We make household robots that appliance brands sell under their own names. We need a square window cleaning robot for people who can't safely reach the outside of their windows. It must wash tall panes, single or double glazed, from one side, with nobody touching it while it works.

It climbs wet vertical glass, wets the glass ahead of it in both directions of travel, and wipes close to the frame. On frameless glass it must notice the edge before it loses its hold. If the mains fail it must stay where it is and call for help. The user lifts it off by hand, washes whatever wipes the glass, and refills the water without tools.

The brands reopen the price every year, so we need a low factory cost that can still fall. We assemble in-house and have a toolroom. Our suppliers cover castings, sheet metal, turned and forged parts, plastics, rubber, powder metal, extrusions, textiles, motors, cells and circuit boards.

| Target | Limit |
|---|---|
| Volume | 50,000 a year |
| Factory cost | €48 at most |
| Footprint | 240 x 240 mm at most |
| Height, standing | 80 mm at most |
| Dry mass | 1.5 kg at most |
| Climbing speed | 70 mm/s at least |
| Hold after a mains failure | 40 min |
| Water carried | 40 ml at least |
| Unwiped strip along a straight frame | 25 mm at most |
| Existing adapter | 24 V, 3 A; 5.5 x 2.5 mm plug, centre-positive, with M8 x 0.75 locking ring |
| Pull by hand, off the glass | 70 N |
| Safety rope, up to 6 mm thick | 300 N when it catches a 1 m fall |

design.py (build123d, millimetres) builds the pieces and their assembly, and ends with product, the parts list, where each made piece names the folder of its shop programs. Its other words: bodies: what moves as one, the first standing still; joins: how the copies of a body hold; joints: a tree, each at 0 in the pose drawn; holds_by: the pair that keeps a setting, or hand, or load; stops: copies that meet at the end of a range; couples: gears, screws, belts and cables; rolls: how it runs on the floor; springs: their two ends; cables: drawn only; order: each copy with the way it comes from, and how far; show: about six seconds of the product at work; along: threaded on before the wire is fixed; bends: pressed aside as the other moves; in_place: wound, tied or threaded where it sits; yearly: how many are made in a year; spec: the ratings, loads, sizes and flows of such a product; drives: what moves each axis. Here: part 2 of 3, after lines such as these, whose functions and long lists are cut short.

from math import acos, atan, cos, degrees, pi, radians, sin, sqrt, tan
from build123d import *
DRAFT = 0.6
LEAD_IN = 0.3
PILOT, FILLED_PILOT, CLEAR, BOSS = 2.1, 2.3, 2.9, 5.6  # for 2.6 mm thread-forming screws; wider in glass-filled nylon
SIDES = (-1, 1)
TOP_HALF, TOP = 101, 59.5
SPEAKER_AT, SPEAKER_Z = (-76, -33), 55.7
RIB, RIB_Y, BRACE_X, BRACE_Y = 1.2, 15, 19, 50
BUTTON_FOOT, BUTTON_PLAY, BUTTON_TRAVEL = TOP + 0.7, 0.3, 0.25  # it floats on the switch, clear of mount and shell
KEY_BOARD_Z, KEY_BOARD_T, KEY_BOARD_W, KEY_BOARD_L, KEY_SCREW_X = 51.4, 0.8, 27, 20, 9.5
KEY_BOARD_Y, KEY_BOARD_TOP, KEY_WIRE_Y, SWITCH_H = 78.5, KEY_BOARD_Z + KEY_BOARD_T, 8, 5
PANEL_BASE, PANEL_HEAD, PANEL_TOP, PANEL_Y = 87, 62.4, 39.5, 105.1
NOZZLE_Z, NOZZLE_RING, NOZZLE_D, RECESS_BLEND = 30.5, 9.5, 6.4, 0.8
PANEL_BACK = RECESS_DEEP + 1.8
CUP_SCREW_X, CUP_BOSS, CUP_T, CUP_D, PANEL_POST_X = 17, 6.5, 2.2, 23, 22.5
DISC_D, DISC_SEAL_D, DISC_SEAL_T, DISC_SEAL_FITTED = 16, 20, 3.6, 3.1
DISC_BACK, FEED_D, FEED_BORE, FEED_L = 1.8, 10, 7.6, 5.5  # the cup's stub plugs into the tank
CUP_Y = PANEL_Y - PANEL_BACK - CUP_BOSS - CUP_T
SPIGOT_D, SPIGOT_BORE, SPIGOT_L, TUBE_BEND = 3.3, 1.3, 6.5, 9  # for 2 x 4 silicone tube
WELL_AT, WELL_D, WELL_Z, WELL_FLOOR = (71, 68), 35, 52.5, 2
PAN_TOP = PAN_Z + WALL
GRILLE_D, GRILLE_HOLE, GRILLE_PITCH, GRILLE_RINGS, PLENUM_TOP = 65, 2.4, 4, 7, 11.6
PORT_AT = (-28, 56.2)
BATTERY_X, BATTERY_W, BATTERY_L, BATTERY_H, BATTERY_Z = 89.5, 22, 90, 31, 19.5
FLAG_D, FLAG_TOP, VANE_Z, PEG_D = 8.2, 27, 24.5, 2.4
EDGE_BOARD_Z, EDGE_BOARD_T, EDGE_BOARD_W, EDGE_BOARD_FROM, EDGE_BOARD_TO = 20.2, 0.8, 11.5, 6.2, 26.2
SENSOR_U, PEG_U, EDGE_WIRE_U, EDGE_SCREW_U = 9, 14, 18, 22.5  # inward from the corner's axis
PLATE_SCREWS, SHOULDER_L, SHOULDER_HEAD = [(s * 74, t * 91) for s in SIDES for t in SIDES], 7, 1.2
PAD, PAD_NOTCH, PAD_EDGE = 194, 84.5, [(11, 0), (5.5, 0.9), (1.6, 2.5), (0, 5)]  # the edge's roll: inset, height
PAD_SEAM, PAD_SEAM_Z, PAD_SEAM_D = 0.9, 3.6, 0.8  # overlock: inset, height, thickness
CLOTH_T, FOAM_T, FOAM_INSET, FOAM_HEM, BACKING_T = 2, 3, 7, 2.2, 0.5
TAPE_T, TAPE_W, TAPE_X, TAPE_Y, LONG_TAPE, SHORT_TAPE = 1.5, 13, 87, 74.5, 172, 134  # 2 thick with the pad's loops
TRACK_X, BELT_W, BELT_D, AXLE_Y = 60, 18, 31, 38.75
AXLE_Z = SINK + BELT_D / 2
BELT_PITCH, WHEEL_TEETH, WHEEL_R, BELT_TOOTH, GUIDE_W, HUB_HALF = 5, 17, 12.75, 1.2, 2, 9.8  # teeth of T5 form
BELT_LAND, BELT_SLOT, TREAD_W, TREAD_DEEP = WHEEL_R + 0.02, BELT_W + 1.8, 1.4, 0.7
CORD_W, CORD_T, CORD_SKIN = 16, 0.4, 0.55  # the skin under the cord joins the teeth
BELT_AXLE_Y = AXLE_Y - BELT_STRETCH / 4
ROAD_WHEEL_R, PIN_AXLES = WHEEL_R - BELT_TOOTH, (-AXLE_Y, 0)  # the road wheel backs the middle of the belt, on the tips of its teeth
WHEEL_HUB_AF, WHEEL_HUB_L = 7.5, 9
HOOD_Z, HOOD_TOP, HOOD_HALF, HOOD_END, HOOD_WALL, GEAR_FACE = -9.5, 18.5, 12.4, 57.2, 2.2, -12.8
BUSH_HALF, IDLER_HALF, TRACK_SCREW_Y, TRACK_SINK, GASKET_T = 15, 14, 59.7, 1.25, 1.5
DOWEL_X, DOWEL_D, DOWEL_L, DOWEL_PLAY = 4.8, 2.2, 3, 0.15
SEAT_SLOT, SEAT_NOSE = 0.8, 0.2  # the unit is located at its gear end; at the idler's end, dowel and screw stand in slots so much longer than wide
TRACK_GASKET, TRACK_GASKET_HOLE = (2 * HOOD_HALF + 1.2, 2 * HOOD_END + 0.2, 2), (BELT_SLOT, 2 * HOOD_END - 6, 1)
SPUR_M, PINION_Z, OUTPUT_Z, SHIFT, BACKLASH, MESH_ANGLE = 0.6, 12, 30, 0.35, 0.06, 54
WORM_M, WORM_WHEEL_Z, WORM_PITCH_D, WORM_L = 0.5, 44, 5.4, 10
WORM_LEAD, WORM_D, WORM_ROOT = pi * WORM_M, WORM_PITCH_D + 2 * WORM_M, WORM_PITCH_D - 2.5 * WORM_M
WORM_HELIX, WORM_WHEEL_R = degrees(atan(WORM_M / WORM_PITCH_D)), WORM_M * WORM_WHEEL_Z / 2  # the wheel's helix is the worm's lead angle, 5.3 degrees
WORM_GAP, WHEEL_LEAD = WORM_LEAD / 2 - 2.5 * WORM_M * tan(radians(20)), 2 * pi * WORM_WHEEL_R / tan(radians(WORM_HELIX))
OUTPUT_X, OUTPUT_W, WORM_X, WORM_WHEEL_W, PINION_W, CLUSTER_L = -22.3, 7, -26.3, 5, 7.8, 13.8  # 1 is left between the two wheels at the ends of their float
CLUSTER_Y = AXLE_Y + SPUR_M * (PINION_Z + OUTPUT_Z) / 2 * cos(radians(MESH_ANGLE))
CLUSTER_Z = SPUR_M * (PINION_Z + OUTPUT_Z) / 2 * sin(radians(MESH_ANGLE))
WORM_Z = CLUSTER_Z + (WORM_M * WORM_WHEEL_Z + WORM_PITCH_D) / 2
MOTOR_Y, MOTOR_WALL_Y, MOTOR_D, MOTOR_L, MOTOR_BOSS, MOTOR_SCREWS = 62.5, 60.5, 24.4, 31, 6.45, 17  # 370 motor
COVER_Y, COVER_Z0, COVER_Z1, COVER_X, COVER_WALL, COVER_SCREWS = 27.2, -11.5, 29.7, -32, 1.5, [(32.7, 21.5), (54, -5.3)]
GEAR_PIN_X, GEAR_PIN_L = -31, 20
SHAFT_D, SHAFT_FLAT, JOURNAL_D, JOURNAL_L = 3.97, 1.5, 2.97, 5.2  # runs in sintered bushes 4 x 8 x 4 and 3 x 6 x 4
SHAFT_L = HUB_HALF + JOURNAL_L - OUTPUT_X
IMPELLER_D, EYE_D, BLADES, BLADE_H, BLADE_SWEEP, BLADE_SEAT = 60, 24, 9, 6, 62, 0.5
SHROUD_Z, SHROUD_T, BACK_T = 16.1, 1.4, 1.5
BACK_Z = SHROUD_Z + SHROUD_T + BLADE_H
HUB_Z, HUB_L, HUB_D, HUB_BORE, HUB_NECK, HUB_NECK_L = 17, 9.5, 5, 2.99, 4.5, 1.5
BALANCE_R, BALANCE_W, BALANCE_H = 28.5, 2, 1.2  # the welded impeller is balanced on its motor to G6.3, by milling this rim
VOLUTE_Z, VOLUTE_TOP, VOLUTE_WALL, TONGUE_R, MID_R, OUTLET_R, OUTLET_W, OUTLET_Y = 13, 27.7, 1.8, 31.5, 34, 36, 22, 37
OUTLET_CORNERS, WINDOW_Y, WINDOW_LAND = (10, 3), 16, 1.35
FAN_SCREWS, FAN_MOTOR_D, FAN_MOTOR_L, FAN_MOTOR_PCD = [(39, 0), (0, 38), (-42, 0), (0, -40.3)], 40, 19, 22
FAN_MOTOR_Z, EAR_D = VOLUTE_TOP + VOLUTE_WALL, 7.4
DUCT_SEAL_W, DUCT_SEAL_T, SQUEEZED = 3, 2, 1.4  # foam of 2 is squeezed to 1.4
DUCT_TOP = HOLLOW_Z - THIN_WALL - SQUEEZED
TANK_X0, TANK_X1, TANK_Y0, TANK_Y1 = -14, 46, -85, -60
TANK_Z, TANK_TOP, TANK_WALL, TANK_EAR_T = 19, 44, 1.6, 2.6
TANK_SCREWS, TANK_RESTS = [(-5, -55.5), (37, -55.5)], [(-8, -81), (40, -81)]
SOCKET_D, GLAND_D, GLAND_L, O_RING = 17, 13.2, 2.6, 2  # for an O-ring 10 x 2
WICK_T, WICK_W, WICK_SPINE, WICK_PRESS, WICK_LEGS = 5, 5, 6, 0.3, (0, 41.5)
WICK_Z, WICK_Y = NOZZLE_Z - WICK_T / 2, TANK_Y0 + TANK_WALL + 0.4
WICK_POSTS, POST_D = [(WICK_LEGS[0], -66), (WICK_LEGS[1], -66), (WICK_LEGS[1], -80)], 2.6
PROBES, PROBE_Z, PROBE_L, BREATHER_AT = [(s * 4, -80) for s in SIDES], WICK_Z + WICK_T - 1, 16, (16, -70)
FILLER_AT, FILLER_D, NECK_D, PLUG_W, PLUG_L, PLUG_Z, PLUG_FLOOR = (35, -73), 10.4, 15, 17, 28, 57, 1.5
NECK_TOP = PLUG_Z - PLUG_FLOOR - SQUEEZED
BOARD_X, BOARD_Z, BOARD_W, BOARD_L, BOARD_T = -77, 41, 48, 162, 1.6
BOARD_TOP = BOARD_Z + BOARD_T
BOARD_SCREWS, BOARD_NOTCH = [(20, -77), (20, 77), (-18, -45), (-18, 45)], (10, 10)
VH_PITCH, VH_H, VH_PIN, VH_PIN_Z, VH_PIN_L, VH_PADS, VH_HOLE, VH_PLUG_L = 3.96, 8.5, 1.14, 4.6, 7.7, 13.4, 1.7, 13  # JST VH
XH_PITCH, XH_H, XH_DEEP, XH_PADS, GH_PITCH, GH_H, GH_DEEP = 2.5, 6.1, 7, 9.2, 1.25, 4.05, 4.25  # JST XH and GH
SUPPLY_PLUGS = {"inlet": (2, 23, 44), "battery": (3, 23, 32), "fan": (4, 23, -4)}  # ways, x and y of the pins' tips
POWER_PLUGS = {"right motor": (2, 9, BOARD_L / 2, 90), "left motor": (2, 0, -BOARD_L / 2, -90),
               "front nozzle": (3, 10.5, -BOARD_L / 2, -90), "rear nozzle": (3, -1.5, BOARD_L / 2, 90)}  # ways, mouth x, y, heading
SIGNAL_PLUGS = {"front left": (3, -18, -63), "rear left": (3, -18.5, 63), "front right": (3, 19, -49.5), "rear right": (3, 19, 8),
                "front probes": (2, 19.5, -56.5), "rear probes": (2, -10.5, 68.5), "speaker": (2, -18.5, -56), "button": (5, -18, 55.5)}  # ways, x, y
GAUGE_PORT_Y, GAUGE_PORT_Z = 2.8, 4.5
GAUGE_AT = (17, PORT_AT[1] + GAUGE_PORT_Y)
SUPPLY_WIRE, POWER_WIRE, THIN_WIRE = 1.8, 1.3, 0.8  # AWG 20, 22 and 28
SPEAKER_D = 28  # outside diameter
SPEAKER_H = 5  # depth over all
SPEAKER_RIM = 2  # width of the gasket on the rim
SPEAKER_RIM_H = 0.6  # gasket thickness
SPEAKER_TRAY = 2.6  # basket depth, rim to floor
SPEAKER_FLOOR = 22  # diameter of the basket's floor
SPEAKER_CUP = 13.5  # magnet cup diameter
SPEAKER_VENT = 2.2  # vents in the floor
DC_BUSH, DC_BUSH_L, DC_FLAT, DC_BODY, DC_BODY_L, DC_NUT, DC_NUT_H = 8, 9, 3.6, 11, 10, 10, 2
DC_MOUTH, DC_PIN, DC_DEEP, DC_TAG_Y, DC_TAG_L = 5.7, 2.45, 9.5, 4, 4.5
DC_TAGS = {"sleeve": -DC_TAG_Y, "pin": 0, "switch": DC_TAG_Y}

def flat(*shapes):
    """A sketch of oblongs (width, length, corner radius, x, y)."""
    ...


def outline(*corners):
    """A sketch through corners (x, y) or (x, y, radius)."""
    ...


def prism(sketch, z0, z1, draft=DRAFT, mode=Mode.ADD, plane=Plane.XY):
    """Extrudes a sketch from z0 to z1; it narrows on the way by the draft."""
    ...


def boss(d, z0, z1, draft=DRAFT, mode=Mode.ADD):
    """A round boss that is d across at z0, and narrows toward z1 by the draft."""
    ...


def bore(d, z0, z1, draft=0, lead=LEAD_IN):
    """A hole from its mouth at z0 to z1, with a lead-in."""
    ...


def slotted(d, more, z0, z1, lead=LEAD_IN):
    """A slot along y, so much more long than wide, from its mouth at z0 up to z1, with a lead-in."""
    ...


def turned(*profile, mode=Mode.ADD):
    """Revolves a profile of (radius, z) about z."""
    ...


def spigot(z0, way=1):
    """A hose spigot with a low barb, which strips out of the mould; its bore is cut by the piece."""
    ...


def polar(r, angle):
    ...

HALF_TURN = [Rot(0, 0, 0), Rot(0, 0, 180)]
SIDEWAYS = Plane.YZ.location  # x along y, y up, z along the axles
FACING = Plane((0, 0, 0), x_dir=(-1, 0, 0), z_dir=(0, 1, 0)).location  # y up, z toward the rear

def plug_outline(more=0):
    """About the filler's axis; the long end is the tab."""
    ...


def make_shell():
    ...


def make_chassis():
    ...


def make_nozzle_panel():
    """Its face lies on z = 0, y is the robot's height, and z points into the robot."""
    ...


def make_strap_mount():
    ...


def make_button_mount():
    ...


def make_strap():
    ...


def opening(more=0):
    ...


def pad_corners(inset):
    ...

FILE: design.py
def pad_outline(inset):
    return outline(*pad_corners(inset))


PAD_INSIDE = [(PAD_EDGE[0][0] - 0.3, CLOTH_T), (5.9, 2.85), (3.2, 3.8), (2.2, CLOTH_T + FOAM_T)]  # the cloth's inner face at the edge


def make_pad_cloth():
    top = CLOTH_T + FOAM_T
    with BuildPart() as cloth:
        loft([Plane.XY.offset(z) * pad_outline(inset) for inset, z in PAD_EDGE], ruled=True)
        loft([Plane.XY.offset(z) * opening(more) for more, z in ((2, 0), (0.6, 0.6), (0, 2), (0, top))], ruled=True, mode=Mode.SUBTRACT)
        with BuildPart(mode=Mode.SUBTRACT):
            loft([Plane.XY.offset(z) * pad_outline(inset) for inset, z in PAD_INSIDE], ruled=True)
            prism(opening(CLOTH_T), 0, top, 0, Mode.SUBTRACT)
    return cloth.part


def make_pad_seam():
    path = Pos(0, 0, PAD_SEAM_Z) * pad_outline(PAD_SEAM).wire()
    with BuildPart() as seam:
        with BuildSketch(Plane(path @ 0, z_dir=path % 0)):
            Circle(PAD_SEAM_D / 2)
        sweep(path=path)
    return seam.part


def make_pad_foam():
    with BuildPart() as foam:
        prism(pad_outline(FOAM_INSET), 0, FOAM_T, 0)
        prism(opening(FOAM_HEM), 0, FOAM_T, 0, Mode.SUBTRACT)
    return foam.part


def make_pad_backing():
    with BuildPart() as backing:
        prism(pad_outline(0), 0, BACKING_T, 0)
        prism(opening(), 0, BACKING_T, 0, Mode.SUBTRACT)
    return backing.part


def hook_tape(length):
    with BuildPart() as tape:
        prism(flat((length, TAPE_W, 0)), 0, TAPE_T, 0)
    return tape.part


def make_long_hook_tape():
    return hook_tape(LONG_TAPE)


def make_short_hook_tape():
    return hook_tape(SHORT_TAPE)


# Track unit

def hood_side(less):
    end, top = HOOD_END - less, HOOD_TOP - less
    return outline((-end, HOOD_Z), (end, HOOD_Z), (end - 0.3, top, top - 0.5), (0.3 - end, top, top - 0.5))


def hood_room():
    half = HOOD_HALF - HOOD_WALL
    with BuildPart() as room:
        prism(hood_side(HOOD_WALL), -half, half, 0, plane=Plane.YZ)
        prism(outline((-half, HOOD_Z), (half, HOOD_Z), (half - 0.3, HOOD_TOP), (0.3 - half, HOOD_TOP)), -HOOD_END, HOOD_END, 0, Mode.INTERSECT, Plane.XZ)
    return room.part


def make_track_frame():
    inner, wall_top = HOOD_HALF - HOOD_WALL, WORM_Z + MOTOR_D / 2
    with BuildPart() as frame:
        prism(hood_side(0), GEAR_FACE, HOOD_HALF, 0, plane=Plane.YZ)
        prism(outline((GEAR_FACE, HOOD_Z), (HOOD_HALF, HOOD_Z), (HOOD_HALF - 0.3, HOOD_TOP), (GEAR_FACE, HOOD_TOP)), -HOOD_END, HOOD_END, 0, Mode.INTERSECT, Plane.XZ)
        with BuildPart():  # the plate that carries gears and motor
            prism(outline((COVER_Y - 0.8, HOOD_Z), (MOTOR_Y, HOOD_Z), (MOTOR_Y, wall_top), (MOTOR_WALL_Y - 2, wall_top), (MOTOR_WALL_Y - 9, COVER_Z1 + 0.3), (COVER_Y - 0.3, COVER_Z1 + 0.3, 6)),
                  GEAR_FACE, -inner, 0, plane=Plane.YZ)
            prism(outline((GEAR_FACE, HOOD_Z), (-inner, HOOD_Z), (-inner - 0.5, wall_top), (GEAR_FACE, wall_top)), -MOTOR_Y, 0, 0, Mode.INTERSECT, Plane.XZ)
        with BuildPart():  # the motor's wall
            prism(outline((COVER_X - 1, MOTOR_WALL_Y + 0.05), (GEAR_FACE, MOTOR_WALL_Y - 0.15), (GEAR_FACE, MOTOR_Y), (COVER_X - 1, MOTOR_Y)), HOOD_Z, wall_top, 0)
            prism(outline((COVER_X - 1, HOOD_Z), (GEAR_FACE, HOOD_Z), (GEAR_FACE, wall_top), (COVER_X - 1, wall_top, 5)), -MOTOR_Y, 0, 0, Mode.INTERSECT, Plane.XZ)
        for s, more in zip(SIDES, (SEAT_SLOT / 2, 0)):
            with Locations((0, s * TRACK_SCREW_Y)):
                boss(BOSS, HOOD_Z, HOOD_Z + 9)
                prism(flat((2.4, 2.5, 0, 0, -s * 2.7)), HOOD_Z, HOOD_Z + 8)
                prism(flat((DOWEL_X + 2.4, 6.4 + more, 1, DOWEL_X / 2 + 1.2, -s * (0.8 - more / 2))), HOOD_Z, HOOD_Z + DOWEL_L - 0.5)  # lug for the chassis's dowel
            prism(flat((RIB + 0.4, 5, 0, -2, s * 9)), HOOD_TOP, BOARD_Z - AXLE_Z)  # rests for the main board
        with Locations(SIDEWAYS):
            with Locations((AXLE_Y, 0)):
                boss(12, GEAR_FACE, -BUSH_HALF, 1)
                boss(10, inner + 1, BUSH_HALF, 1)
            with Locations(*[(y, 0) for y in PIN_AXLES]):
                boss(8.4, GEAR_FACE, -IDLER_HALF, 1)
                boss(8.4, inner + 1, IDLER_HALF, 1)
            with Locations((CLUSTER_Y, CLUSTER_Z)):
                boss(7, GEAR_FACE, WORM_X - WORM_WHEEL_W / 2 + CLUSTER_L + 0.2, 1)
            with Locations(*COVER_SCREWS):
                boss(BOSS + 0.2, GEAR_FACE, COVER_X + COVER_WALL)
                bore(CLEAR, COVER_X + COVER_WALL, COVER_X + 5, DRAFT)
                bore(FILLED_PILOT, COVER_X + 5, GEAR_FACE - 1.5, DRAFT, 0.2)
        add(hood_room(), mode=Mode.SUBTRACT)
        with Locations(SIDEWAYS):
            with Locations((AXLE_Y, 0)):  # seats for the two bushes, each with a shoulder
                bore(7.92, -BUSH_HALF, 4 - BUSH_HALF)
                bore(5, 4 - BUSH_HALF, 0, lead=0)
                bore(5.94, BUSH_HALF, BUSH_HALF - 4)
                bore(4, BUSH_HALF - 4, 0, lead=0)
            with Locations(*[(y, 0) for y in PIN_AXLES]):
                bore(3.94, -IDLER_HALF, 0)
                bore(3.94, IDLER_HALF, 0)
            with Locations((CLUSTER_Y, CLUSTER_Z)):
                bore(2.98, WORM_X - WORM_WHEEL_W / 2 + CLUSTER_L + 0.2, GEAR_PIN_X + GEAR_PIN_L)
        with Locations(Pos(WORM_X, 0, WORM_Z) * FACING):
            bore(MOTOR_BOSS + 0.1, MOTOR_Y, MOTOR_WALL_Y - 0.2)
            with Locations(*[(0, s * MOTOR_SCREWS / 2) for s in SIDES]):
                bore(3.3, MOTOR_Y, MOTOR_WALL_Y - 0.2, lead=0)
        with Locations(*[(0, s * TRACK_SCREW_Y) for s in SIDES]):
            bore(FILLED_PILOT, HOOD_Z, HOOD_Z + 7.7, DRAFT)
        with Locations((DOWEL_X, TRACK_SCREW_Y)):  # the round hole places the unit, and the slot sets its heading
            bore(DOWEL_D + DOWEL_PLAY, HOOD_Z, HOOD_Z + DOWEL_L - 0.5)
        with Locations((DOWEL_X, -TRACK_SCREW_Y)):
            slotted(DOWEL_D + DOWEL_PLAY, SEAT_SLOT, HOOD_Z, HOOD_Z + DOWEL_L - 0.5)
    return frame.part


def cover_outline(less, rear):
    return outline((COVER_Y + less, COVER_Z0 + less, 11.4 - less), (rear, COVER_Z0 + less), (rear, COVER_Z1 - less), (COVER_Y + less, COVER_Z1 - less, 6 - less))


def make_gear_cover():
    """x and y are the unit's y and z."""
    floor, face = COVER_X + COVER_WALL, WORM_X - WORM_WHEEL_W / 2 - 0.2
    with BuildPart() as cover:
        prism(cover_outline(0, MOTOR_WALL_Y - 0.25), GEAR_FACE, COVER_X)
        prism(cover_outline(COVER_WALL, MOTOR_Y), GEAR_FACE, floor, DRAFT, Mode.SUBTRACT)
        with Locations((CLUSTER_Y, CLUSTER_Z)):
            boss(6.4, floor, face, 1)
            boss(6, COVER_X, GEAR_PIN_X - 1.8, 3)
            bore(3.05, face, GEAR_PIN_X - 0.5)
        with Locations((AXLE_Y, 0)), Locations(polar(-3.2, MESH_ANGLE)):  # keeps the output gear on its shaft
            boss(2.8, floor, OUTPUT_X - 0.3)
        with Locations(*COVER_SCREWS):
            bore(CLEAR, COVER_X, floor, lead=0)
    return cover.part


def gear_outline(module, teeth, shift=0.0):
    """Involute teeth of 20 degrees, the first on +x."""
    pitch, alpha = module * teeth / 2, radians(20)
    base, root, tip = pitch * cos(alpha), pitch - module * (1.25 - shift), pitch + module * (1 + shift)
    involute = lambda a: tan(a) - a
    half = lambda r: degrees((module * (pi / 2 + 2 * shift * tan(alpha)) - BACKLASH) / (2 * pitch) + involute(alpha) - involute(acos(min(base / r, 1))))
    start = max(base, root)
    with BuildSketch() as gear:
        with BuildLine():
            for k in range(teeth):
                a = 360 * k / teeth
                for s in SIDES:
                    ThreePointArc(*[polar(r, a + s * half(r)) for r in (start, (start + tip) / 2, tip)])
                    if start > root:
                        Line(polar(root, a + s * half(start)), polar(start, a + s * half(start)))
                Line(polar(tip, a - half(tip)), polar(tip, a + half(tip)))
                Line(polar(root, a + half(start)), polar(root, a + 360 / teeth - half(start)))
        make_face()
    return gear.sketch


def cored(inner, outer, z0, z1):
    """Cores a wheel's face out between hub and rim, from z0 down to its web at z1."""
    lean = abs(z1 - z0) * tan(radians(1.5))
    turned((inner, z0), (outer, z0), (outer - lean, z1, 0.4), (inner + lean, z1, 0.4), mode=Mode.SUBTRACT)


def shaft_section(more):
    """The drive shaft, whose flat looks along +y."""
    with BuildSketch() as section:
        Circle(SHAFT_D / 2 + more)
        with Locations((0, SHAFT_FLAT + max(more, 0) + 1)):
            Rectangle(SHAFT_D, 2, mode=Mode.SUBTRACT)
    return section.sketch


def make_output_gear():
    with BuildPart() as gear:
        prism(gear_outline(SPUR_M, OUTPUT_Z, -SHIFT), 0, OUTPUT_W, 0)
        prism(shaft_section(0.04), 0, OUTPUT_W, 0, Mode.SUBTRACT)
    return gear.part


def cluster_blank():
    """As moulded, with a plain rim for the worm wheel."""
    with BuildPart() as gear:
        boss(2 * (WORM_WHEEL_R + WORM_M) + 0.1, 0, WORM_WHEEL_W)
        prism(gear_outline(SPUR_M, PINION_Z, SHIFT), WORM_WHEEL_W, WORM_WHEEL_W + PINION_W, 0)
        boss(5.6, WORM_WHEEL_W + PINION_W, CLUSTER_L, 10)
        cored(3.4, 8.6, 0, WORM_WHEEL_W - 2)
        bore(3.5, CLUSTER_L, CLUSTER_L - 1.3, 5, 0.2)  # leads the pin in
        bore(3.15, 0, CLUSTER_L, lead=0)
    return gear.part


def make_cluster_gear():
    """Both meshes are packed with PTFE grease before the cover goes on; the motor then needs 4.5 of its 6 mN m for the rated torque."""
    twist = 360 * WORM_WHEEL_W / WHEEL_LEAD
    with BuildPart() as gear:
        add(cluster_blank())
        boss(2 * (WORM_WHEEL_R - 2 * WORM_M), 0, CLUSTER_L, 0, Mode.INTERSECT)
        with BuildSketch(mode=Mode.PRIVATE) as rim:
            add(gear_outline(WORM_M, WORM_WHEEL_Z), rotation=-twist / 2)
            Circle(WORM_WHEEL_R - 3 * WORM_M, mode=Mode.SUBTRACT)
        add(Solid.extrude_linear_with_rotation(rim.face(), (0, 0, 0), (0, 0, WORM_WHEEL_W), twist))  # right hand, like the worm
    return gear.part


def make_worm():
    flank = (WORM_D + 0.2 - WORM_ROOT) / 2 * tan(radians(20))
    groove = outline((WORM_ROOT / 2, -WORM_GAP / 2), (WORM_D / 2 + 0.1, -WORM_GAP / 2 - flank), (WORM_D / 2 + 0.1, WORM_GAP / 2 + flank), (WORM_ROOT / 2, WORM_GAP / 2))
    with BuildLine() as helix:
        Helix(WORM_LEAD, WORM_LEAD, WORM_PITCH_D / 2)
    with BuildPart() as worm:
        boss(WORM_D, 0, WORM_L, 0)
        chamfer(worm.edges().filter_by(GeomType.CIRCLE), 0.4)
        bore(2, WORM_L, 0)
        turn = sweep(Plane.XZ * groove, path=helix.wire(), is_frenet=True, mode=Mode.PRIVATE)
        for k in range(-1, int(WORM_L / WORM_LEAD) + 1):
            add(Pos(0, 0, k * WORM_LEAD) * turn, mode=Mode.SUBTRACT)
    return worm.part


def make_drive_shaft():
    """Stands on its gear end."""
    step = SHAFT_L - JOURNAL_L
    with BuildPart() as shaft:
        turned((0, 0), (SHAFT_D / 2 - LEAD_IN, 0), (SHAFT_D / 2, LEAD_IN), (SHAFT_D / 2, step - LEAD_IN), (SHAFT_D / 2 - LEAD_IN, step), (JOURNAL_D / 2, step),
               (JOURNAL_D / 2, SHAFT_L - LEAD_IN), (JOURNAL_D / 2 - LEAD_IN, SHAFT_L), (0, SHAFT_L))
        for z0, z1 in ((0, OUTPUT_W), (step - 2 * HUB_HALF, step)):
            prism(flat((SHAFT_D, 2, 0, 0, SHAFT_FLAT + 1)), z0, z1, 0, Mode.SUBTRACT)
    return shaft.part


def toothed_wheel(*hubs):
    """T5 grooves on both sides of a plain guide ring, which runs between the belt's two rows of teeth."""
    with BuildPart() as wheel:
        for s, hub in zip(SIDES, hubs):
            boss(2 * WHEEL_R, 0, s * BELT_W / 2)
            with PolarLocations(0, WHEEL_TEETH):
                prism(outline((WHEEL_R - BELT_TOOTH - 0.2, -1), (WHEEL_R + 0.2, -1.6), (WHEEL_R + 0.2, 1.6), (WHEEL_R - BELT_TOOTH - 0.2, 1)), s * BELT_W / 2, s * GUIDE_W / 2, DRAFT, Mode.SUBTRACT)
            cored(hub / 2, WHEEL_R - 3, s * BELT_W / 2, s * 1)
            boss(hub, s * BELT_W / 2, s * HUB_HALF, 1.5)
    return wheel.part


def hexagon(across):
    with BuildSketch() as section:
        RegularPolygon(across / 2, 6, major_radius=False)
    return section.sketch


def make_wheel_hub():
    with BuildPart() as hub:
        prism(hexagon(WHEEL_HUB_AF), 0, WHEEL_HUB_L, 0)
        prism(shaft_section(0.04), 0, WHEEL_HUB_L, 0, Mode.SUBTRACT)
    return hub.part


def make_drive_wheel():
    with BuildPart() as wheel:
        add(toothed_wheel(8, WHEEL_HUB_AF + 5))
        prism(shaft_section(-0.03), -HUB_HALF, HUB_HALF, 0, Mode.SUBTRACT)
        bore(SHAFT_D + 0.6, -HUB_HALF, 1.9 - HUB_HALF, 1, 0)
        boss(SHAFT_D + 0.5, 1.9 - HUB_HALF, 2.7 - HUB_HALF, 45, Mode.SUBTRACT)
        prism(hexagon(WHEEL_HUB_AF - 0.08), HUB_HALF - WHEEL_HUB_L + 3, HUB_HALF - WHEEL_HUB_L, 0, Mode.SUBTRACT)  # the hub's seat
        prism(hexagon(WHEEL_HUB_AF - 0.08), HUB_HALF - WHEEL_HUB_L + 3, HUB_HALF, -DRAFT, Mode.SUBTRACT)
        prism(hexagon(WHEEL_HUB_AF + 2 * LEAD_IN), HUB_HALF, HUB_HALF - LEAD_IN - 0.1, 45, Mode.SUBTRACT)
    return wheel.part


def make_road_wheel():
    with BuildPart() as wheel:
        for s in SIDES:
            boss(2 * ROAD_WHEEL_R, 0, s * BELT_W / 2)
            cored(4, ROAD_WHEEL_R - 2, s * BELT_W / 2, s * 1)
            boss(8, s * BELT_W / 2, s * HUB_HALF, 1.5)
            bore(4.25, s * HUB_HALF, 0, DRAFT)
    return wheel.part


def make_idler():
    with BuildPart() as wheel:
        add(toothed_wheel(11.4, 11.4))
        for s in SIDES:
            bore(6.4, s * HUB_HALF, 0, 1, 0)
            bore(7.92, s * HUB_HALF, s * (HUB_HALF - 4))
    return wheel.part


def belt_teeth():
    """A place for each tooth on the line between the axles, spaced by the pitch line; its x points outward to the tooth."""
    r, places = BELT_PITCH * WHEEL_TEETH / (2 * pi), []
    for k in range(round((4 * AXLE_Y + 2 * pi * r) / BELT_PITCH / 2)):
        run = k * BELT_PITCH
        straight = min(max(run - pi * r / 2, 0), 2 * AXLE_Y)
        places.append(Pos((AXLE_Y - straight) * BELT_AXLE_Y / AXLE_Y, 0) * Rot(0, 0, degrees((run - straight) / r)))
    return [turn * place for turn in HALF_TURN for place in places]


def band(inner, outer, width):
    """As moulded: it is drawn into the wheels by what they stretch it."""
    with BuildPart() as loop:
        with BuildSketch():
            SlotCenterToCenter(2 * BELT_AXLE_Y, 2 * outer)
            SlotCenterToCenter(2 * BELT_AXLE_Y, 2 * inner, mode=Mode.SUBTRACT)
        extrude(amount=width / 2, both=True)
    return loop.part


def make_belt_cord():
    """Lies on the pitch line behind both rows of teeth, and takes the pull; heat-set polyester keeps its length when damp."""
    return band(BELT_LAND + CORD_SKIN, BELT_LAND + CORD_SKIN + CORD_T, CORD_W)


def make_belt():
    root, tip, rows = BELT_LAND + 0.2, BELT_LAND - BELT_TOOTH, GUIDE_W / 2 + 0.25
    with BuildPart() as belt:
        add(band(BELT_LAND, BELT_D / 2, BELT_W))
        add(band(BELT_LAND, BELT_LAND + CORD_SKIN, 2 * rows), mode=Mode.SUBTRACT)  # left by the mould's rib, on which the cord lies
        with Locations(*belt_teeth()):
            for s in SIDES:
                prism(outline((tip, -0.85), (root, -1.35), (root, 1.35), (tip, 0.85)), s * rows, s * BELT_W / 2, 0)
            prism(flat((2 * TREAD_DEEP, TREAD_W, 0, BELT_D / 2, 0)), -BELT_W / 2, BELT_W / 2, 0, Mode.SUBTRACT)  # a groove over each tooth drains the tread
        add(make_belt_cord(), mode=Mode.SUBTRACT)
    return belt.part


def make_track_gasket():
    with BuildPart() as gasket:
        prism(flat(TRACK_GASKET), 0, GASKET_T, 0)
        prism(flat(TRACK_GASKET_HOLE), 0, GASKET_T, 0, Mode.SUBTRACT)
    return gasket.part


def make_track_motor():
    """Its face lies on z = 0, the shaft points to -z."""
    with BuildPart() as motor:
        turned((1.05, -1.6), (MOTOR_BOSS / 2, -1.6, 0.3), (MOTOR_BOSS / 2, 0), (MOTOR_D / 2, 0, 0.8), (MOTOR_D / 2, MOTOR_L, 0.5), (3.2, MOTOR_L), (3.2, MOTOR_L + 1.5, 0.4), (0, MOTOR_L + 1.5),
               (0, MOTOR_L), (1.05, MOTOR_L), (1.05, 26.2), (8.3, 26.2), (8.3, 4.8), (1.05, 4.8))
        prism(flat(*[(0.5, 2, 0, s * 9, 0) for s in SIDES]), MOTOR_L, MOTOR_L + 3, 0)
        with Locations(*[(0, s * MOTOR_SCREWS / 2) for s in SIDES]):
            bore(3, 0, 4, lead=0)
    return motor.part


def make_track_rotor():
    tip, seat = CLUSTER_Y - WORM_L / 2 - MOTOR_Y, CLUSTER_Y + WORM_L / 2 - MOTOR_Y
    with BuildPart() as rotor:
        turned((0, tip), (0.8, tip), (1.01, tip + 0.3), (1.01, seat), (1, seat), (1, 5), (8, 5), (8, 26), (1, 26), (1, MOTOR_L - 0.2), (0, MOTOR_L - 0.2))
    return rotor.part


# Fan

def volute_outline(more):
    """Two arcs widen clockwise from the tongue to a straight outlet toward the rear, which opens upward."""
    left, right, end = -OUTLET_R - more, OUTLET_W - OUTLET_R + more, OUTLET_Y + more
    with BuildSketch() as scroll:
        with Locations((0, OUTLET_R - MID_R)):
            Circle(OUTLET_R + more)
            Rectangle(50, 50, align=(Align.MAX, Align.MAX), mode=Mode.INTERSECT)
        add(outline((left, OUTLET_R - MID_R), (right, OUTLET_R - MID_R), (right, end, OUTLET_CORNERS[1] + more), (left, end, OUTLET_CORNERS[0] + more)))
        with Locations((0, (TONGUE_R - MID_R) / 2)):
            Circle((TONGUE_R + MID_R) / 2 + more)
        fillet(scroll.vertices().sort_by_distance((right, TONGUE_R - 3 + more, 0))[0], 0.8)
    return scroll.sketch

def volute_flange():
    with BuildSketch() as flange:
        add(volute_outline(VOLUTE_WALL))
        for x, y in FAN_SCREWS:
            SlotCenterPoint((0.85 * x, 0.85 * y), (x, y), EAR_D)
    return flange.sketch


def make_volute():
    floor = VOLUTE_Z + VOLUTE_WALL
    with BuildPart() as volute:
        prism(volute_flange(), VOLUTE_TOP, VOLUTE_TOP - VOLUTE_WALL)
        prism(volute_outline(VOLUTE_WALL), VOLUTE_TOP, VOLUTE_Z)
        prism(volute_outline(0), VOLUTE_TOP, floor, DRAFT, Mode.SUBTRACT)
        boss(EYE_D + 7, floor, floor + 0.7, 20)  # running seal round the impeller's eye
        bore(EYE_D + 3.6, VOLUTE_Z, floor + 0.7, lead=0.6)
        with Locations(*FAN_SCREWS):
            bore(CLEAR, VOLUTE_TOP, VOLUTE_TOP - VOLUTE_WALL, lead=0)
    return volute.part


def fan_window():
    """Over the volute's outlet, outside the impeller."""
    with BuildSketch() as window:
        add(volute_outline(-WINDOW_LAND))
        with Locations((-OUTLET_R, WINDOW_Y)):
            Rectangle(OUTLET_W - WINDOW_LAND - 0.5, OUTLET_Y, align=(Align.MIN, Align.MIN), mode=Mode.INTERSECT)
        Circle(IMPELLER_D / 2, mode=Mode.SUBTRACT)
    return window.sketch


def fan_wires():
    """Where the motor's wires cross the duct's wall: y."""
    ways, x, y = SUPPLY_PLUGS["fan"]
    return [y + pin for pin in supply_pins(ways)]


def make_fan_cover():
    """Its wall leads the damp air round the closed motor to the vents, and keeps it from board and battery."""
    with BuildPart() as cover:
        prism(volute_outline(-0.15), VOLUTE_TOP, VOLUTE_TOP - 1.2, 0)  # spigot into the volute
        prism(volute_outline(-WINDOW_LAND), VOLUTE_TOP, VOLUTE_TOP - 1.2, 0, Mode.SUBTRACT)
        prism(volute_flange(), VOLUTE_TOP, FAN_MOTOR_Z, 0)
        prism(volute_outline(VOLUTE_WALL), FAN_MOTOR_Z, DUCT_TOP)
        prism(volute_outline(0.2), DUCT_TOP, FAN_MOTOR_Z, DRAFT, Mode.SUBTRACT)
        prism(flat(*[(8, SUPPLY_WIRE + 0.1, 0, -OUTLET_R, y) for y in fan_wires()]), DUCT_TOP, DUCT_TOP - SUPPLY_WIRE - 0.1, 0, Mode.SUBTRACT)
        prism(fan_window(), VOLUTE_TOP, FAN_MOTOR_Z, 0, Mode.SUBTRACT)
        boss(FAN_MOTOR_D + 3.4, FAN_MOTOR_Z, FAN_MOTOR_Z + 2.5, 1)  # collar round the motor
        bore(FAN_MOTOR_D + 0.4, FAN_MOTOR_Z + 2.5, FAN_MOTOR_Z)
        bore(10.1, FAN_MOTOR_Z, VOLUTE_TOP)
        with PolarLocations(FAN_MOTOR_PCD / 2, 3):
            bore(2.8, FAN_MOTOR_Z, VOLUTE_TOP, lead=0)
        with Locations(*FAN_SCREWS):
            bore(CLEAR, FAN_MOTOR_Z, VOLUTE_TOP, lead=0)
    return cover.part


def make_duct_seal():
    with BuildPart() as seal:
        prism(volute_outline((VOLUTE_WALL + DUCT_SEAL_W) / 2), 0, DUCT_SEAL_T, 0)
        prism(volute_outline((VOLUTE_WALL - DUCT_SEAL_W) / 2), 0, DUCT_SEAL_T, 0, Mode.SUBTRACT)
    return seal.part


def blade_outline(thickness):
    """Curved backward, for an impeller that turns clockwise seen from the top."""
    r0, r1 = EYE_D / 2 + 2, IMPELLER_D / 2 - 1.8
    with BuildSketch() as blade:
        with BuildLine(mode=Mode.PRIVATE) as middle:
            ThreePointArc(polar(r0, 0), polar((r0 + r1) / 2, 0.56 * BLADE_SWEEP), polar(r1, BLADE_SWEEP))
        SlotArc(middle.wire(), thickness)
    return blade.sketch


def make_impeller_hub():
    """Knurled, and moulded into the impeller."""
    r, top, neck = HUB_D / 2, HUB_Z + HUB_L, HUB_Z + (HUB_L - HUB_NECK_L) / 2
    with BuildPart() as hub:
        turned((0, HUB_Z), (r, HUB_Z), (r, neck), (HUB_NECK / 2, neck), (HUB_NECK / 2, neck + HUB_NECK_L), (r, neck + HUB_NECK_L), (r, top), (0, top))
        bore(HUB_BORE, top, HUB_Z)
    return hub.part


def make_impeller():
    back, top = BACK_Z + BACK_T, HUB_Z + HUB_L
    with BuildPart() as impeller:
        turned((2, HUB_Z), (HUB_D, HUB_Z), (HUB_D + 0.1, BACK_Z - 1), (HUB_D + 1, BACK_Z), (IMPELLER_D / 2, BACK_Z), (IMPELLER_D / 2, back), (HUB_D + 0.1, back), (HUB_D, top), (2, top))
        turned((BALANCE_R - BALANCE_W, back), (BALANCE_R, back), (BALANCE_R - 0.1, back + BALANCE_H), (BALANCE_R - BALANCE_W + 0.1, back + BALANCE_H))
        with PolarLocations(0, BLADES):
            prism(blade_outline(1.4), BACK_Z, BACK_Z - BLADE_H - BLADE_SEAT)
        add(make_impeller_hub(), mode=Mode.SUBTRACT)
    return impeller.part


def make_shroud():
    top = SHROUD_Z + SHROUD_T
    with BuildPart() as shroud:
        turned((EYE_D / 2, VOLUTE_Z + 0.6), (EYE_D / 2 + 1.2, VOLUTE_Z + 0.6), (EYE_D / 2 + 1.3, SHROUD_Z), (IMPELLER_D / 2, SHROUD_Z), (IMPELLER_D / 2, top), (EYE_D / 2 + 0.1, top, 1))
        with PolarLocations(0, BLADES):  # grooves that locate the blades for welding
            prism(blade_outline(1.45), top, top - BLADE_SEAT, 0, Mode.SUBTRACT)
    return shroud.part


FAN_GASKET = (GRILLE_D + 0.8, GRILLE_D - 5.6, 2)
NECK_GASKET = (NECK_D + 1, FILLER_D + 1, 2)
BATTERY_PAD, BATTERY_PAD_T = (BATTERY_W - 2, 2 * RIB_Y + 10, 1), 2


def ring(outer, inner, height):
    with BuildPart() as washer:
        boss(outer, 0, height, 0)
        bore(inner, 0, height, lead=0)
    return washer.part


def make_fan_gasket():
    return ring(*FAN_GASKET)


def make_fan_motor():
    with BuildPart() as motor:
        turned((1.55, -1.5), (5, -1.5, 0.3), (5, 0), (FAN_MOTOR_D / 2, 0, 0.6), (FAN_MOTOR_D / 2, FAN_MOTOR_L, 1), (1.55, FAN_MOTOR_L), (1.55, 14.2), (7.4, 14.2), (7.4, 3.8), (1.55, 3.8))
        with PolarLocations(FAN_MOTOR_PCD / 2, 3):
            bore(2.5, 0, 4.5, lead=0)
        prism(flat((9, 15, 0, 2 - FAN_MOTOR_D / 2, SUPPLY_PLUGS["fan"][2])), FAN_MOTOR_L - 5, FAN_MOTOR_L, 0)  # potted terminal block
    return motor.part


def make_fan_rotor():
    """The shaft's rear end is open, so that the press bears on it and not on the bearings; the hub stops on the collar."""
    tip, collar = HUB_Z - FAN_MOTOR_Z, HUB_Z + HUB_L - FAN_MOTOR_Z
    with BuildPart() as rotor:
        turned((0, tip), (1.2, tip), (1.5, tip + 0.3), (1.5, collar), (2.3, collar), (2.3, collar + 1), (1.5, collar + 1), (1.5, 4), (7, 4), (7, 14), (1.5, 14), (1.5, FAN_MOTOR_L), (0, FAN_MOTOR_L))
    return rotor.part


# Spray system

def tank_outline(less):
    return flat((TANK_X1 - TANK_X0 - 2 * less, TANK_Y1 - TANK_Y0 - 2 * less, 4 - less, (TANK_X0 + TANK_X1) / 2, (TANK_Y0 + TANK_Y1) / 2))


FEED = Pos(0, 0, NOZZLE_Z) * FACING  # the front nozzle's axis; z is y


def make_tank():
    rim, roof, mouth = TANK_Z + TANK_WALL, TANK_TOP - TANK_WALL, 0.2 - CUP_Y
    with BuildPart() as tank:
        prism(tank_outline(0), rim, TANK_TOP)
        fillet(tank.faces().sort_by(Axis.Z)[-1].edges(), 1.2)
        with Locations(FEED):
            boss(SOCKET_D, TANK_Y0 + 1, mouth, 1)
        with Locations(FILLER_AT):
            boss(NECK_D, TANK_TOP, NECK_TOP, 1)
        prism(tank_outline(TANK_WALL), rim, roof, DRAFT, Mode.SUBTRACT)
        with Locations(*WICK_POSTS):
            boss(POST_D, roof, WICK_Z + WICK_T - WICK_PRESS)
        with Locations(*PROBES):
            boss(4.4, roof, roof - 3, 1)
            bore(2.1, TANK_TOP, roof - 3)
        with Locations(FEED):
            bore(GLAND_D, mouth, mouth + GLAND_L, lead=0.4)
            bore(FEED_D + 0.3, mouth + GLAND_L, TANK_Y0 + TANK_WALL + 0.5, lead=0)
        with Locations(FILLER_AT):
            bore(FILLER_D + 0.2, NECK_TOP, roof, DRAFT, 0.4)
        with Locations(BREATHER_AT):
            bore(1.5, TANK_TOP, roof, lead=0)
    return tank.part


def make_tank_base():
    rim = TANK_Z + TANK_WALL
    with BuildPart() as base:
        with BuildSketch(Plane.XY.offset(TANK_Z)):
            for x, y in TANK_SCREWS:
                SlotCenterPoint((x, y - 3), (x, y), 6.6)
        extrude(amount=TANK_WALL)
        with Locations(*TANK_SCREWS):
            boss(6.2, rim, TANK_Z + TANK_EAR_T, 1)
            bore(CLEAR, TANK_Z + TANK_EAR_T, TANK_Z, lead=0)
        prism(tank_outline(0), TANK_Z, rim, 0)
        prism(tank_outline(TANK_WALL + 0.1), rim, rim + 1.2, 0)  # tongue that locates the tank for welding
        prism(tank_outline(TANK_WALL + 1.2), rim, rim + 1.2, 0, Mode.SUBTRACT)
        with Locations(*WICK_POSTS, *PROBES):
            boss(POST_D, rim, WICK_Z + WICK_PRESS)
    return base.part


def wick_corners():
    """A spine along the front wall, two legs to the rear wall, and a tongue that presses on the disc.
    However the robot heads on the glass, a part of it lies in the water, which it lifts by 45 at most."""
    left, end, spine, tip = TANK_X0 + TANK_WALL + 1.4, TANK_Y1 - TANK_WALL, WICK_Y + WICK_SPINE, PANEL_BACK + DISC_BACK - WICK_PRESS - PANEL_Y
    (a, b), (c, d) = [(x - WICK_W / 2, x + WICK_W / 2) for x in WICK_LEGS]
    return [(a, tip), (b, tip), (b, WICK_Y), (d, WICK_Y, 2.2), (d, end, 2.2), (c, end), (c, spine), (b, spine), (b, end), (a, end), (a, spine), (left, spine), (left, WICK_Y), (a, WICK_Y)]


def make_wick():
    with BuildPart() as wick:
        prism(outline(*wick_corners()), 0, WICK_T, 0)
    return wick.part


def make_o_ring():
    with BuildPart() as seal:
        Torus((FEED_D + O_RING) / 2, O_RING / 2)
    return seal.part


def make_neck_gasket():
    return ring(*NECK_GASKET)


def make_filler_plug():
    r, tip = FILLER_D / 2, NECK_TOP - 5
    with BuildPart() as plug:
        prism(plug_outline(), PLUG_Z, TOP, 0)
        fillet(plug.faces().sort_by(Axis.Z)[-1].edges(), 0.5)
        turned((r - 1.5, PLUG_Z), (r + 0.2, PLUG_Z), (r + 0.2, tip + 3), (r + 0.35, tip + 2.3), (r + 0.35, tip + 1.5), (r - 0.5, tip), (r - 1.4, tip))
    return plug.part


def make_breather():
    with BuildPart() as patch:
        boss(8, 0, 0.3, 0)
    return patch.part


def make_atomiser_cup():
    """z = 0 is the back of the nozzle panel."""
    with BuildPart() as cup:
        with BuildSketch(mode=Mode.PRIVATE) as ears:
            SlotCenterToCenter(2 * CUP_SCREW_X, 7)
        prism(ears.sketch, CUP_BOSS + CUP_T, CUP_BOSS, 1)
        boss(CUP_D, CUP_BOSS + CUP_T, 0.2, 1)  # centres the seal
        bore(DISC_SEAL_D + 0.3, 0.2, CUP_BOSS, DRAFT, 0.2)
        boss(DISC_D - 0.6, CUP_BOSS, DISC_SEAL_FITTED)  # presses it
        bore(DISC_D - 4.6, DISC_SEAL_FITTED, CUP_BOSS, DRAFT, 0)
        prism(flat((2.4, 4, 0, 0, CUP_D / 2)), 0.2, DISC_SEAL_FITTED, 0, Mode.SUBTRACT)  # for the lead
        boss(FEED_D + 0.06, CUP_BOSS + CUP_T, CUP_BOSS + CUP_T + FEED_L)
        chamfer(cup.faces().sort_by(Axis.Z)[-1].edges(), 0.5)
        bore(FEED_BORE, CUP_BOSS, CUP_BOSS + CUP_T + FEED_L, DRAFT, 0)  # for the wick's tongue; air rises past it into the tank
        with Locations(*[(s * CUP_SCREW_X, 0) for s in SIDES]):
            bore(CLEAR, CUP_BOSS + CUP_T, CUP_BOSS, lead=0)
    return cup.part


def make_atomiser_seal():
    with BuildPart() as seal:
        turned((2.9, 0), (DISC_SEAL_D / 2, 0, 0.4), (DISC_SEAL_D / 2, DISC_SEAL_T, 0.4), (5.5, DISC_SEAL_T), (5.5, DISC_BACK), (DISC_D / 2, DISC_BACK), (DISC_D / 2, 1.1), (2.9, 1.1))
    return seal.part


def make_atomiser_disc():
    with BuildPart() as disc:
        turned((0.3, 1.2), (1.6, 1.5), (2.5, 1.5), (2.5, 1.1), (DISC_D / 2, 1.1), (DISC_D / 2, DISC_BACK), (1.6, DISC_BACK), (0.3, 1.5))
    return disc.part


def tube(start, heading, bends, end, arriving):
    """Silicone tube 2 x 4 from the root of one spigot to the root of the other; both ends are drawn stretched."""
    ends = ((Vector(start), Vector(heading)), (Vector(end), -Vector(arriving)))
    first, last = [at + way * (SPIGOT_L + 2) for at, way in ends]
    with BuildLine() as path:
        FilletPolyline(first, *bends, last, radius=TUBE_BEND)
    with BuildPart() as hose:
        with BuildSketch(Plane(first, z_dir=heading)):
            Circle(2)
            Circle(1, mode=Mode.SUBTRACT)
        sweep(path=path.wire())
        with Locations(*[Plane(at, z_dir=way) for at, way in ends]):
            turned((1.5, 0.3), (2.35, 0.3), (2.35, SPIGOT_L), (2.05, SPIGOT_L + 2.1), (0.95, SPIGOT_L + 2.1), (1.5, SPIGOT_L))
    return hose.part


def make_gauge_tube():
    z = BOARD_TOP + GAUGE_PORT_Z
    return tube((*PORT_AT, PAN_TOP), (0, 0, 1), [(*PORT_AT, z)], (BOARD_X + GAUGE_AT[0] + 6, PORT_AT[1], z), (-1, 0, 0))


# Electrics

def main_board_corners(less=0):
    """Notched on the left, round the shell's screws."""
    x, y = BOARD_W / 2 - less, BOARD_L / 2 - less
    side = [(BOARD_NOTCH[0] - x, y, 1), (BOARD_NOTCH[0] - x, y - BOARD_NOTCH[1], 2), (-x, y - BOARD_NOTCH[1], 1)]
    return [(x, -y, 1), (x, y, 1), *side, *[(u, -v, r) for u, v, r in side[::-1]]]


def make_main_board():
    with BuildPart() as board:
        prism(outline(*main_board_corners()), 0, BOARD_T, 0)
        with Locations(*BOARD_SCREWS):
            bore(CLEAR, 0, BOARD_T, lead=0)
        with Locations(*[(x - VH_PADS, y + pin) for ways, x, y in SUPPLY_PLUGS.values() for pin in supply_pins(ways)]):
            bore(VH_HOLE, 0, BOARD_T, lead=0)
    return board.part


def make_corner_board():
    with BuildPart() as board:
        prism(flat((EDGE_BOARD_TO - EDGE_BOARD_FROM, EDGE_BOARD_W, 1, (EDGE_BOARD_TO + EDGE_BOARD_FROM) / 2, 0)), 0, EDGE_BOARD_T, 0)
        for u, d in ((PEG_U, PEG_D + 0.2), (EDGE_SCREW_U, CLEAR)):
            with Locations((u, 0)):
                bore(d, 0, EDGE_BOARD_T, lead=0)
    return board.part


def make_button_board():
    with BuildPart() as board:
        prism(flat((KEY_BOARD_W, KEY_BOARD_L, 1)), 0, KEY_BOARD_T, 0)
        with Locations(*[(s * KEY_SCREW_X, 0) for s in SIDES]):
            bore(CLEAR, 0, KEY_BOARD_T, lead=0)
    return board.part


def make_slot_sensor():
    with BuildPart() as sensor:
        prism(flat((3.6, 6.4, 0)), 0, 5.2, 0)
        prism(flat((4, 3, 0)), 1.7, 5.2, 0, Mode.SUBTRACT)
    return sensor.part


def make_pressure_sensor():
    with BuildPart() as sensor:
        prism(flat((12, 12, 0.6)), 0, 7.4, 0)
        prism(flat(*[(0.8, 18, 0, 2.54 * (k - 1.5), 0) for k in range(4)]), 0, 0.3, 0)
        with Locations(SIDEWAYS), Locations(*[(s * GAUGE_PORT_Y, GAUGE_PORT_Z) for s in SIDES]):
            spigot(6)
            bore(SPIGOT_BORE, 6 + SPIGOT_L, 3, lead=0)
    return sensor.part


def make_switch():
    with BuildPart() as switch:
        prism(flat((6, 6, 0)), 0, 3.5, 0)
        prism(flat(*[(9, 0.7, 0, 0, s * 2.25) for s in SIDES]), 0, 0.3, 0)
        bore(3.7, 3.5, 2.2, lead=0)
    return switch.part


def make_switch_plunger():
    with BuildPart() as plunger:
        boss(3.5, 2.2 + BUTTON_TRAVEL, SWITCH_H, 0)
    return plunger.part


def supply_pins(ways):
    return [VH_PITCH * (k - (ways - 1) / 2) for k in range(ways)]


def supply_socket(ways):
    """JST VH, side entry: the tips of its pins lie on x = 0 and look along +x."""
    width, back = VH_PITCH * ways - 0.06, VH_PADS + 2
    with BuildPart() as socket:
        prism(flat((back - VH_PIN_L, width, 0, -(back + VH_PIN_L) / 2, 0)), 0, VH_H, 0)
        prism(flat((2 * VH_PIN_L - 2, width / 2, 0, -VH_PIN_L, 0)), VH_H - 0.9, VH_H, 0)  # the tongue for the plug's latch keys it
        prism(flat(*[(VH_PIN_L, VH_PIN, 0, -VH_PIN_L / 2, y) for y in supply_pins(ways)]), VH_PIN_Z - VH_PIN / 2, VH_PIN_Z + VH_PIN / 2, 0)
    return socket.part


def supply_plug(ways):
    width = VH_PITCH * ways - 0.06
    with BuildPart() as plug:
        prism(flat((VH_PLUG_L, width, 0, VH_PLUG_L / 2 - VH_PIN_L, 0)), 0.6, VH_H - 1, 0)
        prism(flat((2, width / 2, 0, 1, 0)), VH_H - 1, VH_H + 1.3, 0)  # latch
        prism(flat((VH_PLUG_L - 2, width / 2, 0, VH_PLUG_L / 2 - VH_PIN_L, 0)), VH_H + 0.1, VH_H + 1.3, 0)
        prism(flat(*[(VH_PIN_L + 1, VH_PIN - 0.04, 0, 0.5 - VH_PIN_L / 2, y) for y in supply_pins(ways)]), VH_PIN_Z - VH_PIN / 2, VH_PIN_Z + VH_PIN / 2, 0, Mode.SUBTRACT)  # the contacts pinch the pins
    return plug.part


def power_socket(ways):
    """JST XH, side entry: its mouth lies on x = 0 and looks along +x."""
    width = XH_PITCH * (ways - 1) + 4.9
    with BuildPart() as socket:
        prism(flat((XH_DEEP, width, 0, -XH_DEEP / 2, 0)), 0, XH_H, 0)
        prism(flat((2 * XH_DEEP - 3, width - 1.6, 0)), 0.8, XH_H - 0.9, 0, Mode.SUBTRACT)
        prism(flat((2 * XH_DEEP - 3, 1.2, 0)), 0.8, XH_H, 0, Mode.SUBTRACT)  # keyway
        for k in range(ways):
            pin = XH_PITCH * (k - (ways - 1) / 2)
            prism(outline((-XH_DEEP, 2.7), (-XH_DEEP, 3.3), (-9.5, 3.3), (-9.5, 0), (-8.9, 0), (-8.9, 2.7)), pin - 0.3, pin + 0.3, 0, plane=Plane.XZ)
    return socket.part


def power_plug(ways):
    width = XH_PITCH * (ways - 1) + 3.2
    with BuildPart() as plug:
        prism(flat((7.5, width, 0, 5.25 - XH_DEEP, 0)), 0.85, XH_H - 0.95, 0)
        prism(flat((7.5, 1.1, 0, 5.25 - XH_DEEP, 0), (1, width + 1.6, 0, 1.5, 0)), 0.85, XH_H, 0)  # key and grip
    return plug.part


def signal_socket(ways):
    """JST GH, top entry."""
    width = GH_PITCH * (ways - 1) + 4.5
    with BuildPart() as socket:
        prism(flat((width, GH_DEEP, 0)), 0, GH_H, 0)
        prism(flat((width - 1.9, 2.5, 0, 0, 0.3), (1.2, 1.5, 0, 0, -1)), 0.9, GH_H, 0, Mode.SUBTRACT)
    return socket.part


def signal_plug(ways):
    width = GH_PITCH * (ways - 1) + 2.5
    with BuildPart() as plug:
        prism(flat((width, 2.4, 0, 0, 0.3), (1.1, 1.4, 0, 0, -1)), 0.9, GH_H + 1.6, 0)
    return plug.part


def make_battery():
    with BuildPart() as battery:
        prism(flat((BATTERY_W, BATTERY_L, 0)), 0, BATTERY_H, 0)
        fillet(battery.edges(), 1.5)
    return battery.part


def make_battery_pad():
    with BuildPart() as pad:
        prism(flat(BATTERY_PAD), 0, BATTERY_PAD_T, 0)
    return pad.part


def make_speaker_basket():
    a, b, g = SPEAKER_D / 2 - SPEAKER_RIM - 0.8, SPEAKER_FLOOR / 2, -SPEAKER_RIM_H
    with BuildPart() as basket:
        with BuildSketch(Plane.XZ):  # 0.5 mm sheet, pressed to a tray with a flat rim
            with BuildLine():
                Polyline((0, -SPEAKER_TRAY), (b, -SPEAKER_TRAY), (a, g), (SPEAKER_D / 2, g), (SPEAKER_D / 2, g - 0.5), (a + 0.5, g - 0.5), (b + 0.4, -SPEAKER_TRAY - 0.5), (0, -SPEAKER_TRAY - 0.5), close=True)
            make_face()
        revolve(axis=Axis.Z)
        with PolarLocations((SPEAKER_CUP + SPEAKER_FLOOR) / 4, 6):
            Cylinder(SPEAKER_VENT / 2, 100, mode=Mode.SUBTRACT)
        with Locations((0, 0, -SPEAKER_H)):
            Cylinder(SPEAKER_CUP / 2, SPEAKER_H - SPEAKER_TRAY, align=(Align.CENTER, Align.CENTER, Align.MIN))  # the magnet in its cup
        fillet(basket.edges().group_by(Axis.Z)[0], 0.5)
    return basket.part


def make_speaker_cone():
    a, g, c = SPEAKER_D / 2 - SPEAKER_RIM, -SPEAKER_RIM_H, SPEAKER_CUP * 0.36
    roll, low = 0.07 * SPEAKER_D, -SPEAKER_TRAY + 0.6
    with BuildPart() as cone:
        with BuildSketch(Plane.XZ):  # rim, roll, cone and dome: one curve drawn twice, 0.25 mm apart
            with BuildLine():
                for up in (0, 0.25):
                    Line((a - 0.02, g + up), (a - 0.8, g + up))
                    ThreePointArc((a - 0.8, g + up), (a - 0.8 - roll / 2, g + up + 0.1 * roll), (a - 0.8 - roll, g + up))
                    Line((a - 0.8 - roll, g + up), (c, low + up))
                    ThreePointArc((c, low + up), (c / 2, low + up + 0.19 * c), (0, low + up + 0.25 * c))
                Line((a - 0.02, g), (a - 0.02, g + 0.25))
                Line((0, low + 0.25 * c), (0, low + 0.25 * c + 0.25))
            make_face()
        revolve(axis=Axis.Z)
    return cone.part


def make_speaker_gasket():
    with BuildPart() as gasket:
        Cylinder(SPEAKER_D / 2, SPEAKER_RIM_H, align=(Align.CENTER, Align.CENTER, Align.MAX))
        Cylinder(SPEAKER_D / 2 - SPEAKER_RIM, SPEAKER_RIM_H, align=(Align.CENTER, Align.CENTER, Align.MAX), mode=Mode.SUBTRACT)
    return gasket.part


def make_speaker_terminals():
    wide = (SPEAKER_FLOOR - SPEAKER_CUP) / 2 - 0.6
    with BuildPart() as terminals:
        with Locations((0, -(SPEAKER_FLOOR + SPEAKER_CUP) / 4, -SPEAKER_TRAY - 0.5)):
            Box(SPEAKER_CUP * 0.38, wide, 0.6, align=(Align.CENTER, Align.CENTER, Align.MAX))
        with Locations((-SPEAKER_CUP * 0.1, -(SPEAKER_FLOOR + SPEAKER_CUP) / 4, -SPEAKER_TRAY - 1.1), (SPEAKER_CUP * 0.1, -(SPEAKER_FLOOR + SPEAKER_CUP) / 4, -SPEAKER_TRAY - 1.1)):
            Cylinder(min(wide, SPEAKER_CUP * 0.2) * 0.4, 0.2, align=(Align.CENTER, Align.CENTER, Align.MAX))  # solder
    return terminals.part


def bush_section(more=0):
    """A flat keeps the socket from turning."""
    with BuildSketch() as section:
        Circle(DC_BUSH / 2 + more)
        with Locations((0, DC_FLAT + more + 1)):
            Rectangle(DC_BUSH, 2, mode=Mode.SUBTRACT)
    return section.sketch


def make_dc_socket():
    """z = 0 is the shoulder behind the panel."""
    with BuildPart() as socket:
        boss(DC_BODY, 0, -DC_BODY_L, 0)
        prism(bush_section(), 0, DC_BUSH_L, 0)
        bore(DC_MOUTH, DC_BUSH_L, DC_BUSH_L - DC_DEEP)
    return socket.part


def make_dc_socket_contacts():
    with BuildPart() as contacts:
        turned((0, DC_BUSH_L - DC_DEEP), (DC_PIN / 2, DC_BUSH_L - DC_DEEP), (DC_PIN / 2, DC_BUSH_L - 1, 0.7), (0, DC_BUSH_L - 1))
        prism(flat(*[(2.2, 0.4, 0, 0, y) for y in DC_TAGS.values()]), -DC_BODY_L, -DC_BODY_L - DC_TAG_L, 0)
    return contacts.part


def make_dc_socket_nut():
    with BuildPart() as nut:
        prism(hexagon(DC_NUT), 0, DC_NUT_H, 0)
        bore(DC_BUSH, 0, DC_NUT_H, lead=0)
    return nut.part


# Standard parts

def recess(top, span):
    prism(flat((span, span / 4, 0), (span / 4, span, 0)), top, top - span / 2.2, 0, Mode.SUBTRACT)


def tapping_screw(d, length):
    head, high = 1.9 * d, 0.83 * d
    with BuildPart() as screw:
        turned((0, -length), (0.1 * d, -length), (d / 2, 0.8 * d - length), (d / 2, 0), (head / 2, 0), (head / 2, high / 2), (head / 3, high), (0, high))
        recess(high, d)
    return screw.part


def machine_screw(d, length, head, high):
    with BuildPart() as screw:
        turned((0, -length), (d / 2 - 0.3, -length), (d / 2, 0.3 - length), (d / 2, 0), (head / 2, 0), (head / 2, 0.45 * high), (0.29 * head, high), (0, high))
        recess(high, d)
    return screw.part


def make_sunk_screw():
    with BuildPart() as screw:
        turned((0, -10), (0.3, -10), (1.3, -8), (1.3, -1.3), (2.6, 0), (0, 0))
        recess(0, 2.6)
    return screw.part


def make_shoulder_screw():
    with BuildPart() as screw:
        turned((0, -SHOULDER_L - 6.5), (0.3, -SHOULDER_L - 6.5), (1.3, -SHOULDER_L - 4.7), (1.3, -SHOULDER_L), (2, -SHOULDER_L), (2, 0), (3.3, 0), (3.3, 0.7), (2.5, SHOULDER_HEAD), (0, SHOULDER_HEAD))
        recess(SHOULDER_HEAD, 3)
    return screw.part


def pin(d, length):
    with BuildPart() as dowel:
        boss(d, 0, length, 0)
        chamfer(dowel.edges().filter_by(GeomType.CIRCLE), d / 10)
    return dowel.part


def bush(d, outer):
    with BuildPart() as sleeve:
        add(ring(outer, d, 4))
        chamfer(sleeve.edges().filter_by(GeomType.CIRCLE), 0.2)
    return sleeve.part


# Places
UP = Rot(180, 0, 0)
TRACKS = [turn * Pos(TRACK_X, 0, AXLE_Z) for turn in HALF_TURN]  # right, left
PANELS = [turn * Pos(0, -PANEL_Y) * FACING for turn in HALF_TURN]  # front, rear
CUPS = [place * Pos(0, NOZZLE_Z, PANEL_BACK) for place in PANELS]
SOCKET = Pos(*WELL_AT, WELL_Z - WELL_FLOOR)
BOARD = Pos(BOARD_X, 0, BOARD_TOP)
SPEAKER = Pos(*SPEAKER_AT, SPEAKER_Z)
CLUSTER_TURN = MESH_ANGLE + 180
TOOTH_Y = radians((90 - CLUSTER_TURN) % (360 / WORM_WHEEL_Z)) * WORM_WHEEL_R
WORM_TURN = 270 - 360 * (WORM_L / 2 + TOOTH_Y) / WORM_LEAD
SUPPLY_AT = {name: BOARD * Pos(x, y) for name, (ways, x, y) in SUPPLY_PLUGS.items()}
POWER_AT = {name: BOARD * Pos(x, y) * Rot(0, 0, heading) for name, (ways, x, y, heading) in POWER_PLUGS.items()}
SIGNAL_AT = {name: BOARD * Pos(x, y) for name, (ways, x, y) in SIGNAL_PLUGS.items()}


def on_axle(y, z, x, turn=0):
    return [track * SIDEWAYS * Pos(y, z, x) * Rot(0, 0, turn) for track in TRACKS]


def on_motor(y, z=0, turn=0):
    return [track * Pos(WORM_X, y, WORM_Z + z) * FACING * Rot(0, 0, turn) for track in TRACKS]


def each(places, piece):
    return [place * piece for place in places]


def powers(ways):
    return [POWER_AT[name] for name, plug in POWER_PLUGS.items() if plug[0] == ways]


def signals(ways):
    return [SIGNAL_AT[name] for name, plug in SIGNAL_PLUGS.items() if plug[0] == ways]


if __name__ == "__main__":
    short_screw, screw, long_screw, large_bush = tapping_screw(2.6, 6), tapping_screw(2.6, 8), tapping_screw(2.6, 12), bush(4, 8)
    assembly = Compound(children=[
        Location() * make_chassis(),  # Chassis-1
        Location() * make_shell(),  # Shell-1
        *each(PANELS, make_nozzle_panel()),  # Nozzle panel
        Rot(0, 0, 180) * make_strap_mount(),  # Strap mount-1
        Location() * make_button_mount(),  # Button mount-1
        Location() * make_strap(),  # Strap-1
